**Background**

Polishing workshops cut diamond facets by holding the stone on a scaife, a spinning cast-iron wheel charged with diamond grit. They need an automatic diamond polishing machine: a bench robot that stands beside an existing scaife, holds one stone and cuts its facets in turn while the polisher does other work. The workshops run the machines themselves and pay for their repairs.

**Goals**

- Cut 16 evenly spaced facets unattended, and end each at its set depth.
- Facet angles from 30 to 50 degrees, settable to 0.1 degree, with quick return to a second angle.
- Turn the stone to any grain direction.
- Press the stone on the wheel with an adjustable 5 to 8 N.
- Sweep the stone at least 15 mm across the wheel, up to 50 cycles a minute.
- Let the polisher inspect the stone without unmounting it, then resume the same cut.
- On a stop command, have the stone 5 mm clear of the wheel within a second.

**Constraints**

- The wheel's face lies 27 to 33 mm above the bench. The stone must reach at least 75 mm beyond the machine's base and lift 10 mm clear.
- Stone and holder weigh up to 0.1 kg.
- Space, in every position and without the mains lead: 430 mm long, 250 mm deep, 340 mm high. One person carries it: 10 kg at most. It stands free on the bench.
- It survives 20 N upward on the stone and a 50 N sideways shove on the head.
- Oil mist and diamond grit all around; eight hours a day.
- 230 V supply, 75 W.
- 200 machines a year.
- The maker is a precision machinery firm with its own machining and assembly, and regional suppliers for sheet metal, castings, forgings, gears, heat treatment, plastics and electronics.

## Design

**What the wheel asks of the machine**

The cutting force is small, 5 to 8 N. The difficulty is the number of independent settings at one stone: sweep, height, pressure, grain direction, facet angle and index. At 50 cycles a minute for eight hours over 250 days, the sweep makes 6 million cycles a year in grit, so it must roll, not rub.

The severe loads are accidental. A 50 N shove on a head 137 mm from its pivot is 6.9 N m.

**Swing the arm, don't slide it**

A cross slide would give a straight sweep, but would put long rails beside the wheel. I swing the arm about a column instead. At 141 mm radius and 3.95 degrees each way the stone travels 19 mm and leaves a straight line by 0.3 mm, which a flat wheel doesn't notice. The pivot needs only two 6002 bearings, shut inside the column.

The arm also lifts 25 mm, and that decides the sweep drive. A 50 mm connecting rod would tilt over 14 degrees at the ends of the lift. An upright cam between two rollers doesn't care: the rollers run up and down its 44.5 mm length. The cam sleeve turns on its own bearings, so it rolls against them during the sweep too.

The crank's throw is 4 mm. The geared motor's 0.4 N m gives 100 N at the cam, and at least 37 N at the stone. Even if wheel drag equalled the greatest load, about 12.5 N, that leaves nearly a threefold margin.

**Height and pressure are separate jobs**

Pressing with the lift screw would turn every wobble of the wheel into a force peak. So the lift only sets height, and the stone's unit floats 4 mm on its own MGN9 guide. That unit weighs an estimated 13 N. A counter-spring of 0.93 N/mm takes part of it off, and a small linear actuator sets the spring. Its greatest pull is 14.5 × 0.93 = 13.5 N, against the actuator's rated 16 N.

The lift is a stepper with a Tr8 x 2 screw on an MGN12 guide, rated 120 N for an estimated 32 N of moving weight. The screw holds without a brake as long as its friction exceeds 0.09. Oiled bronze can come close to that, so the hold without current is to be tested; if it creeps, the motor needs a brake.

**Grain, angle and index**

The grain motor drives its shaft directly. With the stone at most 8.5 mm off the axis, 12.5 N of drag asks 0.11 N m against 0.25 N m rated. A slip ring carries the leads below it; a wound cable would limit the turn.

Facet angle is set by hand, since it changes seldom. The index unit hinges on a 5 mm pin, and a spring holds it against a micrometer. At the worst angle the lever is 33 mm, so one 0.02 mm division is 0.035 degrees. A second micrometer is a preset stop for a shallower angle.

For the index, a bare stepper of 1.8 degrees needs 12.5 steps per facet and holds only under current. A worm with a 64-tooth wheel gives exactly four worm turns per facet, so the worm's own error repeats and drops out, and its 3.6 degree lead angle resists being driven backwards.

**Knowing when a facet is finished**

An inductive probe reads the slide's descent. The end point is electrical: an adjustable ring round the stone's holder touches the cast-iron wheel at full depth and closes a 12 V circuit. For that, ceramic balls in the grain bearings and an insulating coupling separate everything below from the frame.

**Turning the stone up to look at it**

The head rolls half a turn on a hollow shaft in the arm. Its working position must return exactly, so a hardened pin in the head rests on a fine screw 25 mm to the side of the axis; one turn of the screw tilts the head 1.15 degrees. A plunger with a 10 degree taper wedges the pin against the screw, and a thumbscrew clamps the shaft. A brass pad pressed with 195 N drags on the shaft, to hold the head where it is let go. Against an estimated 0.31 N m of unbalance that needs a friction of 0.21, which is to be tested in oil. Oiled brass on steel is unlikely to reach it, so a stiffer spring or a pad with more grip must be worked out.

**Making 200 a year**

Castings would need patterns and then nearly the same machining, because most faces carry a guide, a bearing or a motor. The housings are milled from 6061 and anodised black. Inside corners keep cutter-sized radii, and bearing bores get lead-ins. The box and lid are laser-cut and bent 5052. The pivot shaft, grain shaft and spindle are turned and ground 42CrMo4, and the turnover shaft is stainless steel; cam, rollers, plunger and sockets are hardened. The base stays a solid 24 mm plate: 2.4 kg, low down, against the overhanging head. Four legs carry its feet 112 mm in front of and behind the centre of mass. Under the plate alone the back feet would stand only 46 mm behind it, and a sideways shove of 23 N would tip the machine. A 1.25 kg steel bar, screwed to the box end, is the ballast.

Motors, guides, micrometers and all 17 ball bearings are bought in catalogue sizes, so a workshop can replace them.

**Cables**

One 10 mm trunk hangs in a wide bow behind the column, which takes up lift and sweep. It ends in a junction box on the arm, where the leads to the arm and head plug into keyed headers. Leads to the head lie loose through the turnover shaft, so the half turn twists their whole length.

**Assembly and service**

Base, ballast, box and electronics go together first, then the column with its pivot and mast. The arm drops over the mast; the lift drive, sweep drive and cam follow. The head is built complete and slid into the arm, and the index unit hangs from it on two set screws. Console and lid close the box. For repairs, the index unit comes off at those screws and one connector.

**Check against the brief**

- Sixteen facets, any grain direction: met by the drives, with 64 / 16 = 4 whole worm turns per facet and a grain axis that turns without end. Even spacing: the wheel's pitch error and runout are to be measured. Ending at depth: to be tested in oil.
- Angle: met for range, 25 to 55 degrees (the preset reaches 52), and for resolution. True angle on a cut stone: to be tested.
- Pressure: 8.8 N is available at the bottom of the float, and it can be cut to about 3 N at the top, 4 N with a full extra payload. The 8 N end has only 0.8 N to spare on an estimated weight, and guide-seal friction may use that up: to be tested.
- Sweep: met, at least 17.5 mm with the rollers' play taken off, 60 cycles a minute.
- Inspection and return: provided; repeatability to be tested.
- Stop: the lift rises 10 mm in a second and the float takes back at most 4, leaving 6 mm less the motor's starting ramp. To be tested, and it works only while mains power lasts.
- Reach: met, at least 81 mm beyond the base's outermost point, the wheel of a back foot. Wheel height: met, the stone reaches down to 21 mm above the bench. Lift clear of the highest wheel: met, 12 mm.
- Space: met in length and height, at most about 416 and 307 mm. Depth is about 246 mm at work, over the feet, but missed during the turnover: the head swings some 130 mm to the front and 115 mm to the back, and the sweep can add 10 mm each way, about 265 mm in all. A sensor on the crank must let the controller park the sweep at its front dead centre first, where a push on the head can't turn the crank. The head then reaches 130 + 10 mm to the front and, at its motor's inner corner, 115 - 8 mm to the back: 247 mm, to be measured. The feet lie within that. The sensor's place, and its lead's way into the box, are to be worked out.
- Mass: met without the changes still to come, 9.6 kg with legs and ballast. That leaves 0.4 kg for those changes: to be weighed with them.
- 20 N on the stone: met; the lower spindle bearing sees 31 N, against a static rating of about 0.5 kN.
- 50 N shove: missed at the crank, and outward along the arm. Standing free, the machine would just tip on feet 50 N x 191 mm at full lift / 94 N = 102 mm from its centre of mass. They stand a tenth further out, 112 mm in front of and behind it; a trial must confirm the estimated centre. A push outward along the arm tips it sooner, from 94 N x 61 / 191 mm, about 30 N. Feet 102 mm out on that side too would leave the stone only 81 - (102 - 61) = 40 mm of reach, so this stays missed. The buyer must be asked if the base may be clamped to the bench; the answer isn't in yet. In the sideways shove the crank pin sees 127 N, or 43 MPa at its root. But one thin bearing carries the crank, so the motor's shaft shares 5.3 N m of tilt. A second crank bearing must take the tilt, with the motor set lower. There its housing would cover the screws that hold it to the column, so the layout is to be worked out.
- 75 W: to be tested. The supply's 75 W is its output, and its own losses come on top, so the controller must cap the output below that; the cap is to be worked out.
- Eight-hour duty in grit: to be tested.

Weak spots, all still open:

- Standing free, the machine tips under roughly 56 N pressed down on the head. Without the ballast it would be 30 N; the bar, 216 mm behind the tipping edge, adds 12.3 x 216 / 103 = 26 N. A trial must show if that is enough; if not, the bar must grow, within the mass left.
- If the mains fails, the stone stays on the wheel until the scaife is stopped. A capacitor must store one 10 mm lift; its size is to be worked out.
- The arm's skirt covers the mast's foot at working height, but rises 7 mm clear of it at full lift. It must grow 8 mm longer.
- Cam and rollers have no guard. One must close them in, with no gap for a finger at any lift. The box stands 1 mm beside the sweep block and leaves no room for a plain hood's side, so the guard's shape is to be worked out.
- Steppers run without encoders, so a lost step shows only at the next homing. They need encoders, or a homing before every facet.

**Weak at the crank, and open at the cam**

Still to come are the crank's sensor and second bearing, the capacitor, the cam's guard, the longer skirt, the stronger drag, the cap on the supply's output and the check for lost steps. The model that follows has none of these changes. All of them hold up its release, as does the buyer's answer on the clamp.

design.py (build123d, millimetres) builds the pieces and their assembly, and ends with product, the parts list, where each made piece names the folder of its shop programs. Its other words: bodies: what moves as one, the first standing still; joins: how the copies of a body hold; joints: a tree, each at 0 in the pose drawn; stops: copies that meet at the end of a range; loops: pins that close a linkage; couples: gears, screws, belts and cables; followers: pushed along until they touch; springs: their two ends; cables: drawn only; order: each copy with the way it comes from, and how far; show: about six seconds of the product at work; along: threaded on before the wire is fixed; yearly: how many are made in a year; spec: the ratings, loads, sizes and flows of such a product; drives: what moves each axis; tools: tool points with their payload; unit: two parts of one bought reducer or screw. Part 1 of 5:

FILE: design.py
"""Automatic diamond polishing machine: a bench robot that holds a stone on a separate scaife."""
from math import acos, atan, atan2, cos, degrees, hypot, pi, radians, sin, sqrt, tan

from build123d import *


# The origin lies on the bench under the column axis. Pairs are (from, to), points are (x, y), (x, z) or (y, z).


def grid(first, second):
    return [(a, b) for a in first for b in second]


def square(a, b=None, at=(0, 0)):
    """The corners of a hole pattern a by b."""
    b = b or a
    return grid((at[0] - a / 2, at[0] + a / 2), (at[1] - b / 2, at[1] + b / 2))


def polar(radius, angle):
    return radius * cos(radians(angle)), radius * sin(radians(angle))


def both(half, middle=0):
    return middle - half, middle + half


# ---------------------------------------------------------------- standard parts
PITCH = {2: 0.4, 2.5: 0.45, 3: 0.5, 4: 0.7, 5: 0.8, 6: 1}
CLEARANCE = {2.5: 2.9, 3: 3.4, 4: 4.5, 5: 5.5, 6: 6.6}
COUNTERBORE = {3: 6.2, 4: 8, 5: 9.5, 6: 11}
CAP_HEAD = {2.5: 4.5, 3: 5.5, 4: 7, 5: 8.5, 6: 10}  # ISO 4762
HEX_KEY = {2.5: 2, 3: 2.5, 4: 3, 5: 4, 6: 5}
SUNK_HEAD = 2.24  # ISO 10642, times the thread's diameter
CLINCH_HOLE = {3: 4.2, 4: 5.4}
PRESS, SLIP = -0.02, 0.02  # reamed holes, against the pin or shaft in them
BEARING_FIT, JOURNAL_FIT = -0.01, 0.005  # N7 seats, k5 journals
LEAD_IN, EDGE = 0.4, 0.8
# Ball bearings: bore, outside, width
B685, B688, B696, B6002, B6700, B6706, B6802 = (5, 11, 5), (8, 16, 5), (6, 15, 5), (15, 32, 9), (10, 15, 4), (30, 37, 4), (15, 24, 5)
NEMA17, NEMA17_HOLES, NEMA14, NEMA14_HOLES, NEMA_PILOT, NEMA_SHAFT = 42.3, 31, 35.2, 26, 22, 5
# Miniature guides: rail width, rail height, counterbore depth; carriage width, length, overall height, gap, holes
MGN12 = dict(rail=(12, 8, 4.5), width=27, length=45.4, height=13, gap=3, holes=(20, 20))
MGN9 = dict(rail=(9, 6.5, 3.5), width=20, length=39.9, height=10, gap=2, holes=(15, 16))
RAIL_DATUM = (3, 0.8)  # width and height of the ridge that a rail is pushed against
SENSOR_D, SENSOR_L, SENSOR_GAP = 5, 12, 0.8  # inductive home sensors, M5 x 0.5

# ---------------------------------------------------------------- base
BASE_X, BASE_Y, BASE_Z = (-170, 44), (-118, 38), (6, 30)
# Four legs carry the outer feet far enough out for a sideways shove on the head
LEG_Y, LEG_W, BASE_BLEND = (-139, 104), 26, 6
BALLAST_X, BALLAST_Y, BALLAST_Z, BALLAST_SCREWS = (BASE_X[0] - 25, BASE_X[0]), (-133, 83), (6, 36), [(-105, 18), (55, 18)]
FOOT, FOOT_D, FOOT_STUD = (-152, -130), 10, 9
# The machine is levelled on three screws round its centre of mass: the levelling foot and the two back feet. They are then let down evenly
# until the fixed foot just touches, and the jack is run down as a steady. The back feet's wheels stand out for a thumb
BACK_FEET, BACK_FOOT_WHEEL, BACK_FOOT_Z, BACK_FOOT_THREAD, BACK_FOOT_TOP, FOOT_LOCK_Z = [(-152, 94), (34, 94)], 26, (1.5, 4.5), 16, 24, 20.5
FOOT_TRAVEL = 1.5
LEVELLER, LEVELLER_HEAD, LEVELLER_Z, LEVELLER_THREAD = (-4, -109), 14, (27, 31), 5
LEVELLER_SLOT = (4, 2, 1.5)  # half length, width, depth
LEVELLER_SEAT, LEVELLER_SPRING = 17, (13.4, 1.2, 3, 16)  # outside, wire, coils, free length; its drag keeps the setting
JACK, JACK_KNOB, JACK_KNOB_Z, JACK_STEM = (34, -130), 16, (35.5, 43), 6.8
JACK_LOCKS, JACK_BAR, JACK_THREAD = (11, 20), 35, 24.5

# ---------------------------------------------------------------- electronics box
SHEET, BEND_R, K_FACTOR = 1.9, 1.9, 0.38
BOX_X, BOX_Y, BOX_TOP = (-167, -29.5), (-91, 33), 138
SLOPE = 23
LID_FLANGE, LID_SCREW_DROP, LID_GAP = 14, 9.5, 0.1
LID_SIDE_SCREWS, LID_BACK_SCREWS, LID_FLANGE_END = (24, 70), (-157, -40), 84
BOX_SCREWS = grid((-152, -42), (-78, -8))
SUPPLY_X, SUPPLY_Z, SUPPLY_DEPTH = (-150, -51), (36, 133), 30  # 75 W enclosed supply
SUPPLY_SCREWS = [(-129, 82), (-74, 82)]
INLET, INLET_CUT = (-27, 83), (47, 27.5)  # IEC 60320 C14 with fuse and switch, in the left wall
RETURN_SOCKET, EARTH_STUD, LID_STUD, LUG_T = (-70, 62), (-157, 60), (-15, 50), 0.8
VENTS, VENT_SLOT = [(y, 52) for y in range(-54, 20, 8)], (3, 18)
SWEEP_ENTRY, SWEEP_ENTRY_D, TIE_SCREWS = (-80, 43), 12, [(-36, 40), (-10, 40)]
# The trunk has 26 cores and a plug at each end. Plugs pass end-on through the holes, and split bushes then grip the cables
TRUNK, TRUNK_ENTRY, TRUNK_ENTRY_D, TRUNK_HEADER = 10, (-41.5, 46), 16, (28, 6, 7)
BOARD_AT, BOARD_SIZE, BOARD_HOLES, BOARD_T, STANDOFF = (-103, -47), (116, 78), (80, 66), 1.6, 8
# Sockets on the control board: place on the board, size
SOCKETS = {"Power": ((-50, 12), (8, 10, 10)), "Return": ((-50, -14), (6, 8, 7)), "Console": ((-22, 34), (20, 6, 7)),
           "Trunk": ((8, 34), TRUNK_HEADER), "Sweep": ((51, -14), (5, 12, 7))}

# ---------------------------------------------------------------- console: x across, y up the slope, z square to it
CONSOLE_AT = (-133.5, -98.5, 103)
CONSOLE_W, CONSOLE_L, CONSOLE_H, CONSOLE_R, CONSOLE_WALL, CONSOLE_TOP = 128, 149, 32, 7, 4, 4
CONSOLE_FLOOR, FLOOR_INSET = 3.04, 1.8
FLOOR_SCREWS = grid(both(56.5), (7.5, CONSOLE_L - 7.5))
LID_BOLTS, RIBBON_SLOT = grid((-18, 46), (22, 76)), ((2, 26), (52, 68))
KEYPAD_T, KEYPAD_INSET = 0.9, 2.5
WINDOW_Y, WINDOW, WINDOW_LAP, WINDOW_T = 112, (80, 22), 2, 1.2
DISPLAY_BOARD, DISPLAY_BEZEL, DISPLAY_HOLES = (116, 37), (97, 26, 9), (108, 29)  # 20 x 2 character module
LAMPS, LAMP_D = [(-44, 138), (-31.5, 138)], 7
KEY, WIDE_KEY, KEY_R, KEY_PROUD = (13, 12), (24, 12), 1.6, 0.5
KEYS = [(-29, 87), (29, 87), (0, 69.5), (-47, 71), (-47, 56), (-34, 35), (0, 35), (0, 17.5)]
STOP_KEY, WIDE_KEYS = (34, 35), [(-35, 17.5), (35, 17.5)]
ARROW_CENTRE, ARROW_RADIUS, ARROW, ARROW_TURNS = KEYS[2], 16.5, [(-4.5, -8.5), (9.5, 0), (-4.5, 8.5)], (0, 90, 180, 270)
ARROWS = [(ARROW_CENTRE[0] + polar(ARROW_RADIUS, a)[0], ARROW_CENTRE[1] + polar(ARROW_RADIUS, a)[1]) for a in ARROW_TURNS]
KEY_T, KEY_TRAVEL, KEY_PLAY, TAIL_SLOT = 0.7, 0.3, 0.04, ((-33, 45.5), (-33, 76.5), 4)
KEY_BOARD_X, KEY_BOARD_Y, KEY_BOARD_SCREWS = (-28, 46), (33, 87), grid((-23.5, 41.5), (37.5, 82.5))
KEY_SOCKETS = {"Console": ((14, 42), (20, 6, 7)), "Display": ((40, 60), (6, 20, 7))}  # under the board
TAIL_SOCKET = (-23.5, 61), (5, 31, 4)  # on the board
CEILING, KEYPAD_BED = CONSOLE_H - CONSOLE_TOP, CONSOLE_H - KEYPAD_T
KEY_BOARD_TOP = CEILING - 6
DISPLAY_TOP = CEILING - 0.2 - DISPLAY_BEZEL[2]
LID_START = (BOX_Y[0] - CONSOLE_AT[1]) / cos(radians(SLOPE))
RIDGE_Y = CONSOLE_AT[1] + (BOX_TOP - CONSOLE_AT[2]) / tan(radians(SLOPE))

# ---------------------------------------------------------------- column and sweep drive
COLUMN, COLUMN_CLIP = 52, 6
COLUMN_TOP = 100
COLUMN_SCREWS, COLUMN_DOWELS = square(37), [(0, -21), (0, 21)]
PIVOT_SEAT, PIVOT_ROOM, PIVOT_END = 65, 28, 59
CAP_T, CAP_BORE, CAP_SCREWS = 3.04, 26, square(35)
PIVOT_FLANGE, PIVOT_FLANGE_Z, PIVOT_SPIGOT, MAST_SCREWS = 38, (104, 109), (14, 3), square(21)
DRUM, DRUM_TOP, MAST_X, MAST_Y, MAST_TOP, MAST_BORE = 40, 135, both(12), (-12, 10), 212, 10.3
STOP_SLOT_X, NUT_SCREWS = -8, [polar(8, a) for a in (45, 135, 225, 315)]
LIFT_RAIL_Z, LIFT_RAIL_SCREWS, LIFT_CARRIAGE_Z = (135.5, 210.5), (148, 173, 198), 171
LIFT, LIFT_LEAD = (-12, 13), 2
LIFT_SENSOR, LIFT_SENSOR_TIP, LIFT_FLAG_Z, LIFT_FLAG = (0, -17), 192.5, 209, (6, 5)  # the flag is a screwed-on steel spacer
CAM_Y, THROW, CRANK_ANGLE = -58, 4, 220
SWEEP_X, SWEEP_Y, SWEEP_Z, SWEEP_BAND, SWEEP_BAND_PROUD = both(28.5), (-86, -33), (92, 130), 20, (0.8, 1.5)
SWEEP_LUG_Z, SWEEP_SCREWS, SWEEP_DOWELS = (81, COLUMN_TOP), [(-14, 86), (14, 86)], [(-9, 95), (9, 95)]
GEARMOTOR, GEARMOTOR_Z, GEARMOTOR_SHAFT, GEARMOTOR_SCREWS = 43, (92, 123), 6, square(20)  # a flat motor with one planetary stage
SWEEP_CABLE, SWEEP_SLOT = (-64, 114), 7  # the slot is open below, so that the motor goes in with its lead on
CRANK, CRANK_Z, CRANK_SET_Z = 36, (131, 137), 134
CRANK_SEAT, CRANK_FLOOR, GEARMOTOR_TIP = 126.5, 126, 135.4  # the crank's own bearing spares the motor's shaft
CAM, CAM_Z = 18, (137.5, 182)
CAM_L, CAM_BORE, CRANK_PIN_TOP = CAM_Z[1] - CAM_Z[0], 13.5, CAM_Z[1] + 0.1  # the cam runs free on two bearings on the crank's pin
ROLLER, ROLLER_BORE, ROLLER_Y, ROLLER_Z, ROLLER_PLAY = 15, 9.5, (-72, -48), 157.5, 0.1
FOLLOWER_THREAD = 8
ROLLER_X = both((CAM + ROLLER + ROLLER_PLAY) / 2)
CAM_AT = (polar(THROW, CRANK_ANGLE)[0], CAM_Y + polar(THROW, CRANK_ANGLE)[1])
SWEEP = degrees(atan2(CAM_AT[0], -CAM_AT[1]))
SWEEP_HALF = 90 - degrees(acos(THROW / -CAM_Y))

# ---------------------------------------------------------------- arm housing and upper housing
HOUSING_X, HOUSING_Y, HOUSING_R, FRONT_Y = (-30, 44), both(28), 18, -29
SKIRT_Z, LEDGE_Z, NECK_Z, BAND_Z, DECK_Z = 129, 154, 161, 174, (186, 192)
MAST_ROOM, CARRIAGE_PAD, BAY, BAY_FLOOR = 42, MAST_Y[1] + MGN12["height"], ((12, 37), both(9)), 163
ARM_X, ARM_Y, ARM_Z, ARM_CLIP, ARM_HEEL, ARM_WAIST = (46, 97), both(22), (149, 192), 11, (61.5, 151), 14
ARM_NOTCH, ARM_SEAM = ((83, 97), (-22, -14), 185), ((83, 164), (83, 184), 0.8, 0.3)  # seam: from, to, width, depth
STOP_PLATE_Y, STOP_PLATE_Z, STOP_PLATE_T, STOP_PLATE_STEP = both(6), (154, 181), 5, (170.5, 2)
STOP_BOLT_Z, STOP_PIN_Z, STOP_SCREW_Z, STOP_PIN = 175.5, 165, 157.5, 4
PORT = (25, 172)  # leads are pushed round the bay's corner through this port, and a set screw shuts it
UPPER_TOP, RECESS, RECESS_Z, RECESS_R = 277, (26, 13), 209, 8.2
UPPER_SCREWS, UPPER_DOWELS = [(34, -21), (34, 21)], [(-25.5, 6.5), (40.5, -7)]
WEB_Z, MOTOR_ROOM, LIFT_MOTOR_L, LIFT_SCREW_END = (229, 233), 22, 38, 184
TOP_CAP_T, TOP_CAP_SCREWS, BEACON = 2.66, [(-25.2, 0), (39.3, 0)], (30, 0)
DECK_HOLE, WIRE_WINDOW = (30, 0), ((22, 37), (BAY_FLOOR, 173.5))

# ---------------------------------------------------------------- junction box on the arm's back
JUNCTION_X, JUNCTION_Y, JUNCTION_Z, JUNCTION_WALL, JUNCTION_FLOOR = (-11, 43), (HOUSING_Y[1], 54), (160, 217), 2.5, 31.5
JUNCTION_SCREWS, PILLAR = [(-2, 171), (15, 171), (27, 181)], 18
ARM_BOARD_AT, ARM_BOARD_SIZE, ARM_BOARD_TOP = (16, 197), (46, 32), JUNCTION_Y[1] - PILLAR
ARM_BOARD_SCREWS = grid(both(19, ARM_BOARD_AT[0]), [ARM_BOARD_AT[1]])
# Keyed headers by pitch: series, amperes, and what the housing adds to its row of pins
HEADER_SERIES = {2: ("JST PH", 2, 4), 1.5: ("JST ZH", 1, 3), 1.25: ("Molex PicoBlade", 1, 3)}
# Each unit's lead has a header of its own: place in x and z, ways, pitch. The 5 V vibration sensor's plug fits none of the 24 V headers
UPPER_ROW, LOWER_ROW, HEADER_H = ARM_BOARD_AT[1] + 10.5, ARM_BOARD_AT[1] - 10.5, 6
ARM_SOCKETS = {"Lift motor": ((2, UPPER_ROW), 4, 2), "Load": ((14, UPPER_ROW), 4, 1.5), "Grain motor": ((25, UPPER_ROW), 5, 1.5), "Beacon": ((34.5, UPPER_ROW), 2, 1.5),
               "Lift home": ((-3, LOWER_ROW), 3, 1.5), "Probe": ((4.5, LOWER_ROW), 3, 1.5), "Grain home": ((12, LOWER_ROW), 3, 1.5),
               "Vibration": ((19.5, LOWER_ROW), 3, 1.25), "Slip ring": ((31, LOWER_ROW), 8, 1.5)}

# ---------------------------------------------------------------- turnover
TURN_Z, TURN_BORE, COLLAR, COLLAR_X = 163, 11.5, 33, (97.5, 109)
TURN_SEAT_X, TURN_ROOM, TURN_ROOM_X, TURN_END_X, LEAD_HOLE, LEAD_HOLE_Z = 68, 21.4, 48, 63, 10, 168.5
COLLAR_SPIGOT, COLLAR_SCREWS = (18, 2), square(17.5)
TURN_STOP_R, TURN_STOP_PIN, TURN_STOP_DEPTH = 14.4, 2.5, 3  # the pin clocks the collar on the head, and ends the half turn
# Its slot in the head is radial, so that the spigot alone centres the collar
TURN_PIN_SLOT, TURN_PIN_ENDS = TURN_STOP_PIN + 0.05, grid(both(0.3, -TURN_STOP_R), [TURN_Z])
COTTER, COTTER_THREAD_Y, SPACER_SCREW, SPACER_GROOVE = (79.5, 176.4), 8.5, (79.5, 161), 21.7
# At work, a hardened pin in the head rests on the tangent screw, which sets the grain axis upright
DATUM_PIN, DATUM_PIN_AT, DATUM_PIN_X = 5, (25, 147), (98, 116)
TANGENT_AT, TANGENT_L, TANGENT_THREAD, TANGENT_TIP = (101, DATUM_PIN_AT[0]), 25, 10, DATUM_PIN_AT[1] + DATUM_PIN / 2
LUG_X, LUG_Y, LUG_Z, LUG_SCREWS = (73, 105.5), (19.5, 35), (152, 170), [(78, 157), (93, 157)]
DRAG_AT, DRAG_BORE, DRAG_NOSE, DRAG_Y, DRAG_SPRING = (86.5, TURN_Z), 9.2, 6, (12.5, 16, 31), (9, 1.8, 4, 17.8)
THUMB_X, THUMB_KNOB, THUMB_Z = 88, 10, (198.5, 206.5)
THUMB_TIP, THUMB_THREAD = TURN_Z + B6802[0] / 2, 180
LATCH, LATCH_BOSS, LATCH_KNOB, LATCH_KNOB_X = (-20, 154.5), 11, 10.5, (43, 46.5, 56.5, 60)
PLUNGER, PLUNGER_X, LATCH_SPRING_X, LATCH_TRAVEL = 5.97, (84, 112.5), 67, 5.5
PLUNGER_BORE, PLUNGER_END, KNOB_THREAD = 6 + SLIP, LATCH_KNOB_X[3] - 7, 8
SOCKET_D, SOCKET_L, SOCKET_DEPTH, SOCKET_PILOT = 7.5, 6, 4.5, 3
# Each socket stands a little off the plunger's axis: the tapered nose bears on one flank, and wedges the head against its stop
WEDGE, WEDGE_L, WEDGE_OFFSET = 10, 7, 0.2
LATCH_R, LATCH_ANGLE = hypot(LATCH[0], LATCH[1] - TURN_Z), degrees(atan2(LATCH[1] - TURN_Z, LATCH[0]))
WEDGE_TURN = degrees(WEDGE_OFFSET / LATCH_R)
SOCKETS_AT = [(y, TURN_Z + z) for y, z in (polar(LATCH_R, LATCH_ANGLE + turn) for turn in (-WEDGE_TURN, 180 + WEDGE_TURN))]

# ---------------------------------------------------------------- head: x from the grain axis
REACH = 137
HEAD_X, HEAD_Y, HEAD_Z = both(28), both(29), (138, 219)
PLATE_T, PLATE_TOP, PLATE_SCREWS = 3.04, 202, grid(both(23.5), (142.5, 197.5))
HEAD_ROOM = (both(22), (142, 198), 24)
GRAIN_NECK, HEAD_FLOOR_HOLE, NUT_HOLE = 13, 13.6, 10  # the floor's narrow gap round the shaft keeps grit out
HEAD_WINDOW, WALL_SLOT = (both(7), (181, 207)), 9
SIDE_COVER_Y, SIDE_COVER_Z, SIDE_COVER_SCREWS = both(15), (180, 213), [(-11, 188), (11, 208)]
FLOAT, STUD_Z, STUD_D, STUD_SLOT = 4, (154.5, 184), 4, (1.2, 1)
STUD_THREAD, STUD_BORE, YOKE_FRONT = 12, 3.2, -21.5
SLIDE_HALF, SLIDE_CLIP, SLIDE_NOSE, SLIDE_Z = 14, 2, (4, -15, -6), (143, 219.5)
MOUNT_X, MOUNT_Y, MOUNT_Z, SPACER_TOP, DUCT = (-27, 23), both(25.5), 230, 240, ((-27, -20), both(7), -24)
GRAIN_MOTOR_L, BOND_SCREW = 32, (-12, 224.5)  # the screw bonds the slide to the harness's screen
CASE_SCREWS = (-24, 16), (-10, 2.5)  # on the motor: x and z on its plug cover, y and z on its right side
SCREEN_BUSH = (3.4, 2.4, 1.2)  # hole, bore, length
FLOAT_RAIL_Z, FLOAT_RAIL_SCREWS, FLOAT_CARRIAGE_Z = (143, 189), (156, 176), 168
GRAIN_SEAT, GRAIN_NUT_ROOM, GRAIN_SPACER_SCREW = 168, 14, 155.5
VANE, VANE_Z, VANE_FLAT, GRAIN_SENSOR_Z = 12, (173.5, 180.5), 4.3, 177  # the home sensor finds the vane's flat
LEAD_WAY, LEAD_WAY_END, LEAD_WAY_Z, LEAD_PORT = 8, -21.5, 204, (9, 185.5)  # for the slip ring's fixed and turning leads
SLIP_RING, SLIP_RING_Z, COUPLING, COUPLING_Z, COUPLING_SCREWS = 22, (191, 213), 14, (215, 237), (222, 233)
GRAIN_SHAFT_Z, GRAIN_BORE, GRAIN_STUB, GRAIN_FLAT, LEAD_SLOT = (120, 224), 4.5, 10, 3.2, 4
GRAIN_THREAD, GRAIN_TOP_D, GRAIN_SPACER_BORE = (GRAIN_SEAT - 1.7, GRAIN_SEAT + 5.5), 6.95, 12  # M8 x 0.75
STUB_FLAT, STUB_FLAT_END, GRAIN_FLAT_START = 4.4, 131, COUPLING_SCREWS[0] - 2.5
GRAIN_SLOTS = [(128.5, 134), (183, 188.5)]  # for the leads
LOAD_AT, PROBE_AT, YOKE_Z, LOAD_TRAVEL = (15.5, -17.5), (-15.5, -17.5), (181, 187), 10
ACTUATOR, ACTUATOR_Z, LOAD_NUT_Z, LOAD_SPRING = 15, (203, 218.5), 154, (6.5, 0.7, 13, 31)  # outside, wire, coils, free
ACTUATOR_SLEEVE = (8, 11)  # its splined nose, longer than the stroke
ROOF_SLOTS, LEAD_SLOT_DEPTH = [(PROBE_AT, (PROBE_AT[0], -5)), (LOAD_AT, (LOAD_AT[0] + 1, -1))], 7  # for their leads
PROBE, PROBE_Z, SHAKE_SENSOR = 8, (191.5, 211), (17, 170)

# ---------------------------------------------------------------- bracket and facet angle
HINGE, HINGE_PIN, HINGE_LUG = (3.5, 53), 5, 5.5
FLANGE, FLANGE_Z = 35, (130.5, 133.5)
BRACKET_X, BRACKET_Y, BRACKET_LEG, BRACKET_ARCH, BRACKET_FORK = (-11, 17), both(13), 7, (106, 14), 16
BRACKET_SCREWS, BRACKET_SLOT, FORK_TOP, HEEL_SLOPE = (123.5, 128), -13.5, 57.5, 25
INDEX_JOINER, INDEX_JOINER_Z = (13.5, 11.5, 4.5), 117.7
FACET, FACET_RANGE, PRESET, PRESET_MOST = 43, (25, 55), 41, 52  # the silver micrometer is a stop for a second, shallower angle
# Micrometers: y, height at the bracket's right face, slant; stems 9.5 as on small micrometer heads
DARK_MIC, SILVER_MIC, MIC_STEM, MIC_SPINDLE, MIC_PITCH, MIC_TICKS = (-6.3, 90.5, 8), (6.3, 99.5, 20), 9.5, 5, 0.5, 25
SPRING_Y, BRACKET_POST, HOUSING_POST, FACET_SPRING = 23.5, (11.5, 110), (-24, 58), (6.5, 0.8, 40, 41)

# ---------------------------------------------------------------- index unit: from the hinge, z up the spindle
SPINDLE_X = -13.5
INDEX_X, INDEX_Y, INDEX_Z, INDEX_CAP_TOP = both(19, SPINDLE_X), (-23, 19), (15, 70), 74
YOKE_FLOOR, YOKE_CLIP, CHEEK_X, CHEEK_Y, CHEEK_END, FACET_LOCK = 8, (5, 6), both(14.5), (13.05, 19), -7.5, (11, -3.5)
YOKE_SCREWS, NOSE_SPIGOT = [(-23.5, -13), (-23.5, 13), (1, -7), (1, 7)], (20, 2)
MODULE, TEETH, WORM_D, BACKLASH = 0.5, 64, 8, 0.02
WORM_LEAD = pi * MODULE
LEAD_ANGLE = degrees(atan(MODULE / WORM_D))
WHEEL_D = MODULE * TEETH / cos(radians(LEAD_ANGLE))
WORM_AT = (SPINDLE_X + (WHEEL_D + WORM_D) / 2, 41)
WORM_BOSS, WORM_ROOM, WORM_START = 20, 13.5, -22
# Along the worm: it runs in two bearings of its own, which its locknut preloads, and the motor's shaft only drives it
WORM_SEATS, WORM_SET_Z, WORM_NECK, WORM_THREAD, WORM_END = (5.5, 34.5), 2.9, 13, (16.5, 28), 42
PLATE_SPIGOT, PLATE_BORE = 1.5, 12.2
WHEEL_ROOM, WHEEL_W, WHEEL_HUB, WHEEL_SET_Z, HUB_ROOM = 34.4, 6, 15, 32.5, 25
SPINDLE_SEATS, SPINDLE_Z, SPINDLE_NOSE, SPINDLE_BORE = (20, 63), (6.5, 76), 13, 3.4
SPINDLE_RELIEF, SPINDLE_SOCKET, SPINDLE_FLAT, SPINDLE_FLAT_Z = 66.3, 9.5, 3.5, both(2.5, WHEEL_SET_Z)
INDEX_FLAG_R = SPINDLE_FLAT + 5 + 3  # the head of the wheel's screw stands 4 proud of the hub, as the home flag
# An O-ring on the nose keeps grit out, and its drag holds the wheel on the worm's driving flank
SEAL_CORD, SEAL_GROOVE = 1.5, (15.5, 1.9)
BRUSH_Z = 47.5  # a sprung brush on the brass spacer brings the contact current to the spindle
CLOCK_PIN, CLOCK_R, CLOCK_PROUD = (2, 6), 4.75, 1.4  # a pin in the nose meets a notch in the pot's collar
NOTCH, NOTCH_FLOOR = CLOCK_PIN[0] + SLIP, 3.6
ROD_COLLAR, ROD_ROOM = (5.2, 2.5), (5.5, 12.5)  # the collar keeps the draw rod in the spindle
WORM_SOCKET, DRAW_THREAD, POT_THREAD, POT_COLLAR, PEG_THREAD = 10.5, 9, 7.5, (12, 5), 4.5
INDEX_CAP_SCREWS, CAP_SPIGOT_Z, SHIM = square(29.6, at=(SPINDLE_X, 0)), 67, 0.5
DRAW_KNOB, DRAW_KNOB_Z = 17, (79, 88)
# The bruted stone is pressed into the pot's mouth, which grips its girdle. Pot and cover stay inside the cone of the steepest facet,
# and the ring has the travel for the shallowest
POT_SHANK, POT_TIP, POT_SHOULDER, POT_NOSE, GIRDLE, GIRDLE_GRIP, STONE_TIP = (6, 8), -12, -7.5, 5, 4, 1, -15.5
COVER, COVER_TIP = 10, (5.9, -11)
RING, RING_Z, RING_SKIRT, LOCK_RING_T = 12, (-10.2, -1.7), 5.5, 2.5  # as set for this facet angle
# The index motor stands square to the bench at this facet angle: x to the right, z up, from the worm's axis
MOTOR_PLATE_T, MOTOR_PLATE_R, MOTOR_PLATE_SCREWS = 5, 27.5, [(-31, 5), (-31, -11)]
MOTOR_COVER, MOTOR_COVER_L, MOTOR_COVER_ROOM, INDEX_MOTOR_L = (43, 40), 35, 31, 28
WIRE_BOX, WIRE_BOX_L, MOTOR_COVER_SCREWS, WIRE_HOLE = ((-11, 16.5), 26), 21, [(-7.6, 21.7), (12.2, 21.7)], (4.3, 21.5)
PEG_ANGLE, PEG_ASIDE, PEG = 116, 7.4, (5, 10)  # it stands on a flat that is tangent to the motor plate


# ================================================================ sketches and features
AXES = {"X": Vector(1, 0, 0), "Y": Vector(0, 1, 0), "Z": Vector(0, 0, 1)}
PLANES = {"X": Plane.YZ, "Y": Plane.XZ, "Z": Plane.XY}


def outline(*corners):
    """A sketch through corners (a, b), each rounded if it has a radius: (a, b, r)."""
    with BuildSketch() as sketch:
        with BuildLine():
            Polyline(*[c[:2] for c in corners], close=True)
        make_face()
        for a, b, r in (c for c in corners if len(c) == 3 and c[2]):
            fillet(sketch.vertices().sort_by_distance((a, b, 0))[0], r)
    return sketch.sketch


def rect(across, up, r=0):
    return outline((across[0], up[0], r), (across[1], up[0], r), (across[1], up[1], r), (across[0], up[1], r))


def clipped(across, up, clip):
    (a, b), (c, d) = across, up
    return outline((a + clip, c), (b - clip, c), (b, c + clip), (b, d - clip), (b - clip, d), (a + clip, d), (a, d - clip), (a, c + clip))


def discs(d, *centres):
    with BuildSketch() as sketch:
        with Locations(*centres or [(0, 0)]):
            Circle(d / 2)
    return sketch.sketch


def slot(start, end, width):
    with BuildSketch() as sketch:
        SlotArc(Edge.make_line(start, end), width)
    return sketch.sketch


def blend(sketch, radius, *near):
    """The sketch with the corners nearest to the given points rounded."""
    with BuildSketch() as blended:
        add(sketch)
        for point in near:
            fillet(blended.vertices().sort_by_distance((*point, 0))[0], radius)
    return blended.sketch


def grown(sketch, amount):
    with BuildSketch() as larger:
        add(sketch)
        offset(amount=amount)
    return larger.sketch


def pad(axis, span, sketch, mode=Mode.ADD):
    """Extrudes a sketch along X, Y or Z over a span."""
    extrude(Pos(AXES[axis] * span[0]) * (PLANES[axis] * sketch), span[1] - span[0], AXES[axis], mode=mode)


def pocket(axis, span, sketch):
    pad(axis, span, sketch, Mode.SUBTRACT)


def turned(*corners, mode=Mode.ADD):
    """Revolves a half section (radius, z) about Z."""
    revolve(Plane.XZ * outline(*corners), Axis.Z, mode=mode)


def on(side, level, *points):
    """Places on the face that looks toward side, each with its z pointing out of the piece."""
    plane, out = PLANES[side[1]], AXES[side[1]] * (1 if side[0] == "+" else -1)
    return [Plane(plane.from_local_coords(p) + AXES[side[1]] * level, plane.x_dir, out).location for p in points]


def sink(places, *steps):
    """Round holes, by their (diameter, depth) from the mouth inward."""
    corners = [(0, 0), *[(d / 2, -depth) for d, depth in steps]]
    if steps[-1][0]:
        corners.append((0, -steps[-1][1]))
    cutter = Solid.revolve(Face(Wire.make_polygon([(r, 0, z) for r, z in corners])), 360, Axis.Z)
    add([place * cutter for place in places], mode=Mode.SUBTRACT)


def point_of(d, depth):
    return (0, depth + d / 2 / tan(radians(70)))


def hole(places, d, depth, blind=False):
    sink(places, (d, 0), (d, depth), *[point_of(d, depth)] * blind)


def seat(places, d, depth):
    """A bearing seat or register, with its lead-in."""
    sink(places, (d + 2 * LEAD_IN, 0), (d, LEAD_IN), (d, depth))


def reamed(places, d, depth, blind=True):
    """A reamed hole with its lead-in; a blind one is drilled a little deeper."""
    drill = round(d - 0.2, 1)
    sink(places, (d + 0.6, 0), (d, 0.3), (d, depth), *[(drill, depth), (drill, depth + 0.8), point_of(drill, depth + 0.8)] * blind)


def tapped(places, m, depth, pitch=None):
    """A blind thread, with the tap drill running on beyond it."""
    pitch = pitch or PITCH[m]
    core, end = round(m - pitch, 2 if m < 3 else 1), depth + 2 * pitch
    sink(places, (m, 0), (m, depth), (core, depth), (core, end), point_of(core, end))


def counterbored(places, m, head, depth):
    sink(places, (COUNTERBORE[m], 0), (COUNTERBORE[m], head), (CLEARANCE[m], head), (CLEARANCE[m], depth))


def countersunk(places, m, depth):
    mouth = SUNK_HEAD * m + 0.04
    sink(places, (mouth, 0), (CLEARANCE[m], (mouth - CLEARANCE[m]) / 2), (CLEARANCE[m], depth))


def stud(m, start, end, pitch=None):
    """Corners of a male thread from a shoulder to its tip, with relief and chamfer."""
    pitch, way = pitch or PITCH[m], 1 if end > start else -1
    root, relief = m / 2 - 0.7 * pitch, max(1.1, 1.6 * pitch)
    return [(root, start), (root, start + way * relief), (m / 2, start + way * relief), (m / 2, end - way * 0.7 * pitch), (root, end)]


def clip_end(z):
    """Corners of a 5 mm pin's end, from the groove for a DIN 6799 clip at z."""
    return [(2.5, z), (2, z), (2, z + 0.8), (2.5, z + 0.8), (2.5, z + 1.7), (2.2, z + 2), (0, z + 2)]


def bush(bore, outside, length, edge=0.3, start=0):
    """Corners of a plain ring with its outer edges broken."""
    r, end = outside / 2, start + length
    return [(bore / 2, start), (r - edge, start), (r, start + edge), (r, end - edge), (r - edge, end), (bore / 2, end)]


def inner_ring(bearing):
    return round(bearing[0] + 0.32 * (bearing[1] - bearing[0]), 1)


def shoulder(bearing):
    """The radius of a shoulder that bears on the inner ring only."""
    return inner_ring(bearing) / 2 - 0.1


def tube(radius_in, radius_out, length):
    with BuildPart() as part:
        turned((radius_in, 0), (radius_out, 0), (radius_out, length), (radius_in, length))
    return part.part


# ================================================================ frames
CONSOLE = Pos(CONSOLE_AT) * Rot(SLOPE, 0, 0)
CRANK_AT = Pos(0, CAM_Y) * Rot(0, 0, CRANK_ANGLE)
ARM = Rot(0, 0, SWEEP)
TURNOVER = ARM * Pos(0, 0, TURN_Z) * Rot(0, 90, 0)
HEAD = ARM * Pos(REACH, 0)
INDEX = HEAD * Pos(HINGE[0], 0, HINGE[1]) * Rot(0, -FACET, 0)
SPINDLE = INDEX * Pos(SPINDLE_X, 0)
MOTOR_IN_INDEX = Pos(WORM_AT[0], 0, WORM_AT[1]) * Rot(0, FACET, 0)
INDEX_MOTOR = INDEX * MOTOR_IN_INDEX
MOTOR_FACE = INDEX_Y[0] - MOTOR_PLATE_T


def spot(frame, *point):
    return (frame * Pos(*point)).position


def way(frame, *direction):
    return spot(frame, *direction) - frame.position


def micrometer_place(mic):
    """On the bracket's right face, z pointing out along the thimble."""
    return Pos(BRACKET_X[1], mic[0], mic[1]) * Rot(0, 90 - mic[2], 0)


def anvil_reach(mic, facet):
    """Where along a micrometer's axis its tip meets the worm boss, at a facet angle."""
    boss = spot(micrometer_place(mic).inverse() * Pos(HINGE[0], 0, HINGE[1]) * Rot(0, -facet, 0), WORM_AT[0], mic[0], WORM_AT[1])
    return boss.Z + sqrt((WORM_BOSS / 2) ** 2 - max(abs(boss.X) - MIC_SPINDLE / 2, 0) ** 2)


MIC_TIP = anvil_reach(DARK_MIC, FACET)
SILVER_TIP = anvil_reach(SILVER_MIC, PRESET)
SPRING_ENDS = spot(INDEX, HOUSING_POST[0], SPRING_Y, HOUSING_POST[1]), spot(HEAD, BRACKET_POST[0], SPRING_Y, BRACKET_POST[1])
POST_HEAD, POST_NECK = 7, 3
FACET_SPRING_L = (SPRING_ENDS[1] - SPRING_ENDS[0]).length - POST_HEAD


# ================================================================ base
FOOT_LOCKS = on("+Y", LEG_Y[1], *[(x, FOOT_LOCK_Z) for x, _ in BACK_FEET])
FOOT_LOCK_DEPTH = LEG_Y[1] - BACK_FEET[0][1]


def make_base():
    (x0, x1), (y0, y1), (z0, z1) = BASE_X, BASE_Y, BASE_Z
    (front, back), left, right, r = LEG_Y, x0 + LEG_W, x1 - LEG_W, BASE_BLEND
    with BuildPart() as part:
        pad("Z", BASE_Z, outline((x0, front, r), (left, front, r), (left, y0, r), (right, y0, r), (right, front, r), (x1, front, r),
                                 (x1, back, r), (right, back, r), (right, y1, r), (left, y1, r), (left, back, r), (x0, back, r)))
        chamfer(part.edges().group_by(Axis.Z)[-1], EDGE)
        tapped(on("-Z", z0, FOOT), 6, FOOT_STUD + 2)
        thread, depth = BACK_FOOT_THREAD + FOOT_TRAVEL + 0.5 - z0, BACK_FOOT_TOP + FOOT_TRAVEL + 0.5 - z0
        sink(on("-Z", z0, *BACK_FEET), (8, 0), (8, thread), (7, thread), (7, depth), point_of(7, depth))  # M8 x 1
        hole(FOOT_LOCKS, 4, FOOT_LOCK_DEPTH)
        counterbored(on("-Z", z0, *COLUMN_SCREWS), 6, 9, z1 - z0)
        reamed(on("+Z", z1, *COLUMN_DOWELS), 4 + PRESS, 8)
        tapped(on("+Z", z1, *BOX_SCREWS), 4, 7.5)
        sink(on("+Z", z1, LEVELLER), (LEVELLER_HEAD + 0.5, 0), (LEVELLER_HEAD + 0.5, z1 - LEVELLER_SEAT), (10, z1 - LEVELLER_SEAT), (10, z1 - z0))  # M10 x 1
        sink(on("+Z", z1, JACK), (8, 0), (8, 6.5), (7, 6.5), (7, z1 - z0))  # M8 x 1
        hole(on("-Y", front, *[(JACK[0], z) for z in JACK_LOCKS]), 6, JACK[1] - front)
        tapped(on("-X", x0, *BALLAST_SCREWS), 6, 12)
    return part.part


def make_ballast():
    """A steel bar at the box end, against the overhanging head."""
    with BuildPart() as part:
        pad("X", BALLAST_X, rect(BALLAST_Y, BALLAST_Z))
        chamfer(part.edges(), EDGE)
        counterbored(on("-X", BALLAST_X[0], *BALLAST_SCREWS), 6, 10, BALLAST_X[1] - BALLAST_X[0])
    return part.part


def make_foot():
    r = FOOT_D / 2
    with BuildPart() as part:
        turned((0, 0), (r, 0, r - 0.5), (r, BASE_Z[0]), *stud(6, BASE_Z[0], BASE_Z[0] + FOOT_STUD), (0, BASE_Z[0] + FOOT_STUD))
    return part.part


def make_back_foot():
    """Its lock screw bears on the plain tail above the thread."""
    r, (low, top), tail = BACK_FOOT_WHEEL / 2, BACK_FOOT_Z, JACK_STEM / 2
    with BuildPart() as part:
        turned((0, 0), (2.5, 0), (2.5 + low, low), (r - 0.4, low), (r, low + 0.4), (r, top - 0.4), (r - 0.4, top), *stud(8, top, BACK_FOOT_THREAD, 1)[:3],
               (4, BACK_FOOT_THREAD - 0.6), (tail, BACK_FOOT_THREAD), (tail, BACK_FOOT_TOP - LEAD_IN), (tail - LEAD_IN, BACK_FOOT_TOP), (0, BACK_FOOT_TOP))
    return part.part


def make_leveller_spring():
    return tube(LEVELLER_SPRING[0] / 2 - LEVELLER_SPRING[1], LEVELLER_SPRING[0] / 2, LEVELLER_Z[0] - LEVELLER_SEAT)


def make_levelling_foot():
    r, (neck, top) = LEVELLER_HEAD / 2, LEVELLER_Z
    with BuildPart() as part:
        turned((0, 0), (4.3, 0, 3.8), *stud(10, neck, LEVELLER_THREAD, 1)[::-1], (r, neck), (r, top - 0.4), (r - 0.4, top), (0, top))
        half, width, depth = LEVELLER_SLOT
        pocket("Z", (top - depth, top), slot((-half, 0), (half, 0), width))
    return part.part


def make_jack_screw():
    r, (low, top), stem = JACK_KNOB / 2, JACK_KNOB_Z, JACK_STEM / 2
    with BuildPart() as part:
        turned((0, 0), (stem, 0, stem - 0.5), (stem, JACK_THREAD), (4, JACK_THREAD + 0.6), *stud(8, low, JACK_THREAD, 1)[2::-1],
               (r - 2.5, low), (r, low + 2.5), (r, top - 0.8), (r - 0.8, top), (0, top))
        hole([Rot(0, 0, JACK_BAR) * place for place in on("+X", r, (0, low + 4.3))], 3.2, 2 * r)  # for a tommy bar
    return part.part


# ================================================================ electronics box
def folded(corners, thickness=SHEET):
    """The section of bent sheet, from its outer corners; the metal lies to the left."""
    points = [Vector(*c) for c in corners]
    runs = [(b - a).normalized() for a, b in zip(points, points[1:])]
    lefts = [Vector(-t.Y, t.X) for t in runs]
    mitres = [lefts[0], *[(a + b) / (1 + a.dot(b)) for a, b in zip(lefts, lefts[1:])], lefts[-1]]
    bends = [0, *[1] * (len(points) - 2), 0]
    outer = [(p.X, p.Y, k * (BEND_R + thickness)) for p, k in zip(points, bends)]
    inner = [((p + m * thickness).X, (p + m * thickness).Y, k * BEND_R) for p, m, k in zip(points, mitres, bends)]
    return outline(*outer, *inner[::-1])


def under_lid(y, drop=0):
    return CONSOLE_AT[2] + (y - CONSOLE_AT[1]) * tan(radians(SLOPE)) - (SHEET + drop) / cos(radians(SLOPE))


KNEE = BEND_R + SHEET
FRONT_WALL_TOP, BACK_WALL_TOP = round(under_lid(BOX_Y[0]), 1), BOX_TOP - KNEE
LID_SIDE_POINTS = [(p.Y, p.Z) for p in (spot(CONSOLE, 0, s, -LID_SCREW_DROP) for s in LID_SIDE_SCREWS)]
LID_BACK_POINTS = [(x, BOX_TOP - LID_SCREW_DROP) for x in LID_BACK_SCREWS]
BOARD_SCREWS = square(*BOARD_HOLES, at=BOARD_AT)


def side_wall(left):
    """A side wall above its bend, in y and z; the left one leaves room for the lid's flange."""
    y0, y1, low, top = BOX_Y[0] + SHEET + 0.2, BOX_Y[1] - SHEET - 0.2, BASE_Z[1] + KNEE, BOX_TOP - SHEET
    ridge = RIDGE_Y + SHEET * tan(radians(SLOPE / 2))
    slope = [(y0, under_lid(y0))]
    if left:
        step = spot(CONSOLE, 0, LID_FLANGE_END + 1, -SHEET).Y + 1.5
        slope = [(step, under_lid(step)), (step, under_lid(step, BEND_R)), (y0, under_lid(y0, BEND_R))]
    wall = outline((y0, low), (y1, low), (y1, top), (ridge, top, BEND_R), *slope)
    if left:
        wall -= rect(both(INLET_CUT[0] / 2, INLET[0]), both(INLET_CUT[1] / 2, INLET[1]), 1)
        wall -= discs(CLINCH_HOLE[3], *LID_SIDE_POINTS) + discs(8.2, RETURN_SOCKET)
        return wall - [slot((y, z - VENT_SLOT[1] / 2), (y, z + VENT_SLOT[1] / 2), VENT_SLOT[0]) for y, z in VENTS]
    return wall - discs(SWEEP_ENTRY_D, SWEEP_ENTRY) - discs(CLEARANCE[3], *TIE_SCREWS)


def front_wall():
    return rect(BOX_X, (BASE_Z[1] + KNEE, FRONT_WALL_TOP))


def back_wall():
    wall = rect(BOX_X, (BASE_Z[1] + KNEE, BACK_WALL_TOP))
    return wall - discs(CLINCH_HOLE[3], *LID_BACK_POINTS) - discs(CLEARANCE[3], *SUPPLY_SCREWS) - discs(4, EARTH_STUD) - discs(TRUNK_ENTRY_D, TRUNK_ENTRY)


def make_box():
    (x0, x1), (y0, y1), z = BOX_X, BOX_Y, BASE_Z[1]
    rise = z + KNEE + 0.5
    with BuildPart() as part:
        pad("X", (x0 + KNEE, x1 - KNEE), folded([(y0, rise), (y0, z), (y1, z), (y1, rise)]))
        pad("Y", (y0 + KNEE, y1 - KNEE), folded([(x0, rise), (x0, z), (x1, z), (x1, rise)]))
        pad("Y", (y0, y0 + SHEET), front_wall())
        pad("Y", (y1 - SHEET, y1), back_wall())
        pad("X", (x0, x0 + SHEET), side_wall(left=True))
        pad("X", (x1 - SHEET, x1), side_wall(left=False))
        hole(on("-Z", z, *BOX_SCREWS), CLEARANCE[4], SHEET)
        hole(on("-Z", z, *BOARD_SCREWS), CLINCH_HOLE[3], SHEET)
    return part.part


# The lid is drawn in the console's frame
LID_X = (BOX_X[0] - CONSOLE_AT[0], BOX_X[1] - CONSOLE_AT[0])
LID_RIDGE = (RIDGE_Y - CONSOLE_AT[1]) / cos(radians(SLOPE))
LID_FLAT = BOX_Y[1] + LID_GAP + SHEET - RIDGE_Y
LID_SIDE = LID_X[0] - LID_GAP - SHEET
LID_RELIEF = ((LID_SIDE, LID_SIDE + KNEE + 1), (LID_FLANGE_END, LID_FLANGE_END + 2))
BACK_FLANGE = Pos(0, LID_RIDGE) * Rot(-SLOPE, 0, 0) * Pos(-CONSOLE_AT[0], LID_FLAT, -BOX_TOP)


def make_lid():
    corner = (LID_RIDGE + polar(LID_FLAT, -SLOPE)[0], polar(LID_FLAT, -SLOPE)[1])
    hem = (corner[0] + polar(LID_FLANGE, -SLOPE - 90)[0], corner[1] + polar(LID_FLANGE, -SLOPE - 90)[1])
    with BuildPart() as part:
        pad("X", LID_X, folded([hem, corner, (LID_RIDGE, 0), (LID_START, 0)]))
        pocket("Z", (-SHEET, 0), rect((LID_SIDE, LID_SIDE + KNEE), (0, LID_FLANGE_END)) + rect(*LID_RELIEF))
        pad("Y", (LID_START, LID_FLANGE_END), folded([(LID_SIDE + KNEE + 2, 0), (LID_SIDE, 0), (LID_SIDE, -LID_FLANGE)]))
        hole(on("-X", LID_SIDE, *[(s, -LID_SCREW_DROP) for s in LID_SIDE_SCREWS]), CLEARANCE[3], SHEET)
        hole([BACK_FLANGE * place for place in on("+Y", 0, *LID_BACK_POINTS)], CLEARANCE[3], SHEET)
        hole(on("+Z", 0, *LID_BOLTS), CLEARANCE[4], SHEET)
        hole(on("+Z", 0, LID_STUD), 4, SHEET)
        pocket("Z", (-SHEET, 0), rect(*RIBBON_SLOT, 4))
    return part.part


def make_control_board():
    with BuildPart() as part:
        pad("Z", (0, BOARD_T), rect(both(BOARD_SIZE[0] / 2), both(BOARD_SIZE[1] / 2)))
        hole(on("+Z", BOARD_T, *square(*BOARD_HOLES)), 3.2, BOARD_T)
    return part.part


# ================================================================ console
def console_outline(inset=0):
    return rect(both(CONSOLE_W / 2 - inset), (inset, CONSOLE_L - inset), CONSOLE_R - inset)


def key_outline(size):
    return rect(both(size[0] / 2), both(size[1] / 2), KEY_R)


def arrow_outline():
    return outline(*[(x, y, KEY_R) for x, y in ARROW])


def key_outlines(play):
    plain, wide, arrow = (grown(shape, play) for shape in (key_outline(KEY), key_outline(WIDE_KEY), arrow_outline()))
    return Sketch() + [*[Pos(p) * plain for p in [*KEYS, STOP_KEY]], *[Pos(p) * wide for p in WIDE_KEYS],
                       *[Pos(p) * Rot(0, 0, a) * arrow for p, a in zip(ARROWS, ARROW_TURNS)]]


def window_outline(lap=0):
    return rect(both(WINDOW[0] / 2 + lap), both(WINDOW[1] / 2 + lap, WINDOW_Y), 1.7 + lap)


DISPLAY_SCREWS = square(*DISPLAY_HOLES, at=(0, WINDOW_Y))

def make_console_shell():
    face, w, ear, back = KEYPAD_BED, CONSOLE_W / 2 - CONSOLE_WALL, 7, CONSOLE_L - CONSOLE_WALL
    half = [(w - ear, CONSOLE_WALL, 3.3), (w - ear, CONSOLE_WALL + ear, 3.3), (w, CONSOLE_WALL + ear, 3.3),
            (w, back - ear, 3.3), (w - ear, back - ear, 3.3), (w - ear, back, 3.3)]
    with BuildPart() as part:
        pad("Z", (0, CONSOLE_H), console_outline())
        chamfer(part.edges().group_by(Axis.Z)[-1], EDGE)
        pocket("Z", (0, CONSOLE_FLOOR), console_outline(FLOOR_INSET))
        pocket("Z", (0, CEILING), outline(*half, *[(-x, y, r) for x, y, r in half[::-1]]))
        pad("Z", (KEY_BOARD_TOP, CEILING), discs(7, *KEY_BOARD_SCREWS))
        for x, y in DISPLAY_SCREWS:
            way_out = 1 if x > 0 else -1
            lug = outline((way_out * (w + 1), y - 7), (way_out * w, y - 7), (way_out * w, y - 3.5, 3.3), (x - way_out * 3.5, y - 3.5, 3),
                          (x - way_out * 3.5, y + 3.5, 3), (way_out * w, y + 3.5, 3.3), (way_out * w, y + 7), (way_out * (w + 1), y + 7))
            pad("Z", (DISPLAY_TOP, CEILING), lug)
        pocket("Z", (face, CONSOLE_H), console_outline(KEYPAD_INSET))
        pocket("Z", (face - WINDOW_T, face), window_outline(WINDOW_LAP))
        pocket("Z", (CEILING, face), slot(*TAIL_SLOT) + window_outline())
        hole(on("+Z", face, *LAMPS), 6, face - CEILING)  # M6 x 0.5
        tapped(on("-Z", CONSOLE_FLOOR, *FLOOR_SCREWS), 3, 8)
        tapped(on("-Z", KEY_BOARD_TOP, *KEY_BOARD_SCREWS), 3, 5.4)
        tapped(on("-Z", DISPLAY_TOP, *DISPLAY_SCREWS), 3, 5.4)
    return part.part


def make_console_floor():
    with BuildPart() as part:
        pad("Z", (0, CONSOLE_FLOOR), console_outline(FLOOR_INSET + 0.25) - rect(*RIBBON_SLOT, 4))
        hole(on("-Z", 0, *LID_BOLTS), CLINCH_HOLE[4], CONSOLE_FLOOR)
        countersunk(on("-Z", 0, *FLOOR_SCREWS), 3, CONSOLE_FLOOR)
    return part.part


def make_keypad():
    """The sealed foil of a membrane keypad, with the beds of its embossed keys; a tail leads its contacts through the shell."""
    with BuildPart() as part:
        pad("Z", (0, KEYPAD_T), console_outline(KEYPAD_INSET + 0.2) - window_outline() - discs(LAMP_D + 0.4, *LAMPS))
        pocket("Z", (KEYPAD_T + KEY_PROUD - KEY_T - KEY_TRAVEL, KEYPAD_T), key_outlines(KEY_PLAY))
    return part.part


def make_window():
    with BuildPart() as part:
        pad("Z", (0, WINDOW_T), Pos(0, -WINDOW_Y) * window_outline(WINDOW_LAP - 0.2))
    return part.part


def make_key(shape):
    """An embossed key: the keypad's moving part."""
    with BuildPart() as part:
        pad("Z", (0, KEY_T), shape)
        chamfer(part.edges().group_by(Axis.Z)[-1], 0.3)
    return part.part


def make_key_board():
    with BuildPart() as part:
        pad("Z", (0, BOARD_T), rect(KEY_BOARD_X, KEY_BOARD_Y))
        hole(on("+Z", BOARD_T, *KEY_BOARD_SCREWS), 3.2, BOARD_T)
    return part.part


# ================================================================ column and pivot
def make_column():
    half, low = COLUMN / 2, BASE_Z[1]
    with BuildPart() as part:
        pad("Z", (low, COLUMN_TOP), clipped(both(half), both(half), COLUMN_CLIP))
        seat(on("+Z", COLUMN_TOP, (0, 0)), B6002[1], COLUMN_TOP - PIVOT_SEAT)
        hole(on("-Z", low, (0, 0)), PIVOT_ROOM, PIVOT_SEAT - low)
        tapped(on("-Z", low, *COLUMN_SCREWS), 6, 12)
        reamed(on("-Z", low, *COLUMN_DOWELS), 4 + SLIP, 8)
        tapped(on("+Z", COLUMN_TOP, *CAP_SCREWS), 3, 6)
        tapped(on("-Y", -half, *SWEEP_SCREWS), 4, 10.5)
        reamed(on("-Y", -half, *SWEEP_DOWELS), 3 + PRESS, 7)
    return part.part


def make_pivot_shaft():
    r, flange, (low, top), spigot = (B6002[0] + JOURNAL_FIT) / 2, PIVOT_FLANGE / 2, PIVOT_FLANGE_Z, PIVOT_SPIGOT[0] / 2 - 0.01
    end = PIVOT_FLANGE_Z[1] + PIVOT_SPIGOT[1]
    with BuildPart() as part:
        turned((0, PIVOT_END), *stud(15, PIVOT_SEAT + 1, PIVOT_END, 1)[::-1], (r, PIVOT_SEAT + 1), (r, COLUMN_TOP),
               (shoulder(B6002), COLUMN_TOP), (shoulder(B6002), low), (flange - 0.4, low), (flange, low + 0.4), (flange, top),
               (spigot, top), (spigot, end - LEAD_IN), (spigot - LEAD_IN, end), (0, end))
        countersunk(on("-Z", low, *MAST_SCREWS), 3, top - low)
    return part.part


def make_pivot_spacer():
    with BuildPart() as part:
        turned(*bush(27, B6002[1] - 0.06, COLUMN_TOP - PIVOT_SEAT - 2 * B6002[2]))
    return part.part


def make_bearing_cap():
    with BuildPart() as part:
        pad("Z", (0, CAP_T), clipped(both(COLUMN / 2 - 0.5), both(COLUMN / 2 - 0.5), COLUMN_CLIP) - discs(CAP_BORE))
        countersunk(on("+Z", CAP_T, *CAP_SCREWS), 3, CAP_T)
    return part.part


def rail_datum(guide, face):
    side = guide["rail"][0] / 2
    return rect((side, side + RAIL_DATUM[0]), (face, face + RAIL_DATUM[1]))


def make_mast():
    low = PIVOT_FLANGE_Z[1]
    with BuildPart() as part:
        pad("Z", (low, DRUM_TOP), discs(DRUM))
        pad("Z", (DRUM_TOP, MAST_TOP), rect(MAST_X, MAST_Y))
        pad("Z", (DRUM_TOP + 15, MAST_TOP), rail_datum(MGN12, MAST_Y[1]))
        hole(on("+Z", MAST_TOP, (0, 0)), MAST_BORE, MAST_TOP - low)
        seat(on("-Z", low, (0, 0)), PIVOT_SPIGOT[0], PIVOT_SPIGOT[1] + 0.5)
        pocket("X", (MAST_X[0], STOP_SLOT_X), slot((0, STOP_PIN_Z + LIFT[0]), (0, STOP_PIN_Z + LIFT[1]), STOP_PIN + 0.4))
        tapped(on("-Z", low, *MAST_SCREWS), 3, 8)
        tapped(on("+Z", MAST_TOP, *NUT_SCREWS), 3, 5.5)
        hole(on("+Y", MAST_Y[1], *[(0, z) for z in LIFT_RAIL_SCREWS]), 3, MAST_Y[1] - 3)
        hole(on("-Y", MAST_Y[0], (0, LIFT_FLAG_Z)), 3, -MAST_Y[0] - 3)
    return part.part


# ================================================================ sweep drive
def make_sweep_block():
    top, band = SWEEP_Z[1] + SWEEP_BAND_PROUD[1], both(SWEEP_BAND)
    with BuildPart() as part:
        pad("Z", SWEEP_Z, rect(SWEEP_X, SWEEP_Y))
        pad("Z", (SWEEP_Z[0], top), rect(band, (SWEEP_Y[0] - SWEEP_BAND_PROUD[0], SWEEP_Y[1])))
        pad("Y", (SWEEP_Y[1], -COLUMN / 2), rect(band, SWEEP_LUG_Z))
        hole(on("-Z", SWEEP_Z[0], (0, CAM_Y)), GEARMOTOR + 1, GEARMOTOR_Z[1] - SWEEP_Z[0])
        seat(on("+Z", top, (0, CAM_Y)), B6706[1], top - CRANK_SEAT)
        hole(on("+Z", top, (0, CAM_Y)), B6706[1] - 1.4, top - CRANK_FLOOR)
        seat(on("-Z", GEARMOTOR_Z[1], (0, CAM_Y)), 12 + SLIP, 6)
        countersunk(on("+Z", CRANK_FLOOR, *[(x, CAM_Y + y) for x, y in GEARMOTOR_SCREWS]), 3, 6)
        pocket("X", (GEARMOTOR / 2 - 4, SWEEP_X[1]), slot((SWEEP_CABLE[0], SWEEP_Z[0]), SWEEP_CABLE, SWEEP_SLOT))
        hole(on("+Y", -COLUMN / 2, *SWEEP_SCREWS), CLEARANCE[4], -COLUMN / 2 - SWEEP_Y[1])
        reamed(on("+Y", -COLUMN / 2, *SWEEP_DOWELS), 3 + SLIP, 6)
    return part.part


def make_crank():
    with BuildPart() as part:
        hub, step = B6706[0] / 2 - 0.015, CRANK_SEAT + B6706[2]
        turned((0, CRANK_SEAT), (hub - LEAD_IN, CRANK_SEAT), (hub, CRANK_SEAT + LEAD_IN), (hub, step), (shoulder(B6706), step), (shoulder(B6706), CRANK_Z[0]),
               (CRANK / 2, CRANK_Z[0]), (CRANK / 2, CRANK_Z[1]), (0, CRANK_Z[1]))
        pad("Z", (CRANK_Z[1], CAM_Z[0]), discs(2 * shoulder(B6700), (THROW, 0)))
        pad("Z", (CAM_Z[0], CRANK_PIN_TOP), discs(B6700[0] - 0.02, (THROW, 0)))
        chamfer(part.edges().group_by(Axis.Z)[-1], LEAD_IN)
        reamed(on("-Z", CRANK_SEAT, (0, 0)), GEARMOTOR_SHAFT + SLIP, 9, blind=False)
        hole(on("-Z", CRANK_SEAT, (0, 0)), GEARMOTOR_SHAFT - 0.2, 9.5)
        tapped(on("+Z", CRANK_PIN_TOP, (THROW, 0)), 5, 12.5)
        sink(on("-X", -CRANK / 2, (0, CRANK_SET_Z)), (3.4, 0), (3.4, 7), (3, 7), (3, CRANK / 2 - 1))
    return part.part


def make_cam():
    """It rolls along the rollers as the crank turns, and they roll along it as the arm lifts."""
    with BuildPart() as part:
        turned(*bush(CAM_BORE, CAM, CAM_L, 0.4))
        seat(on("-Z", 0, (0, 0)) + on("+Z", CAM_L, (0, 0)), B6700[1] + BEARING_FIT, B6700[2])
    return part.part


def make_cam_washer():
    with BuildPart() as part:
        pad("Z", (0, 1), discs(2 * shoulder(B6700)) - discs(CLEARANCE[5]))
    return part.part


STUD_REACH = (FRONT_Y - ROLLER_Y[1], FRONT_Y - ROLLER_Y[0])
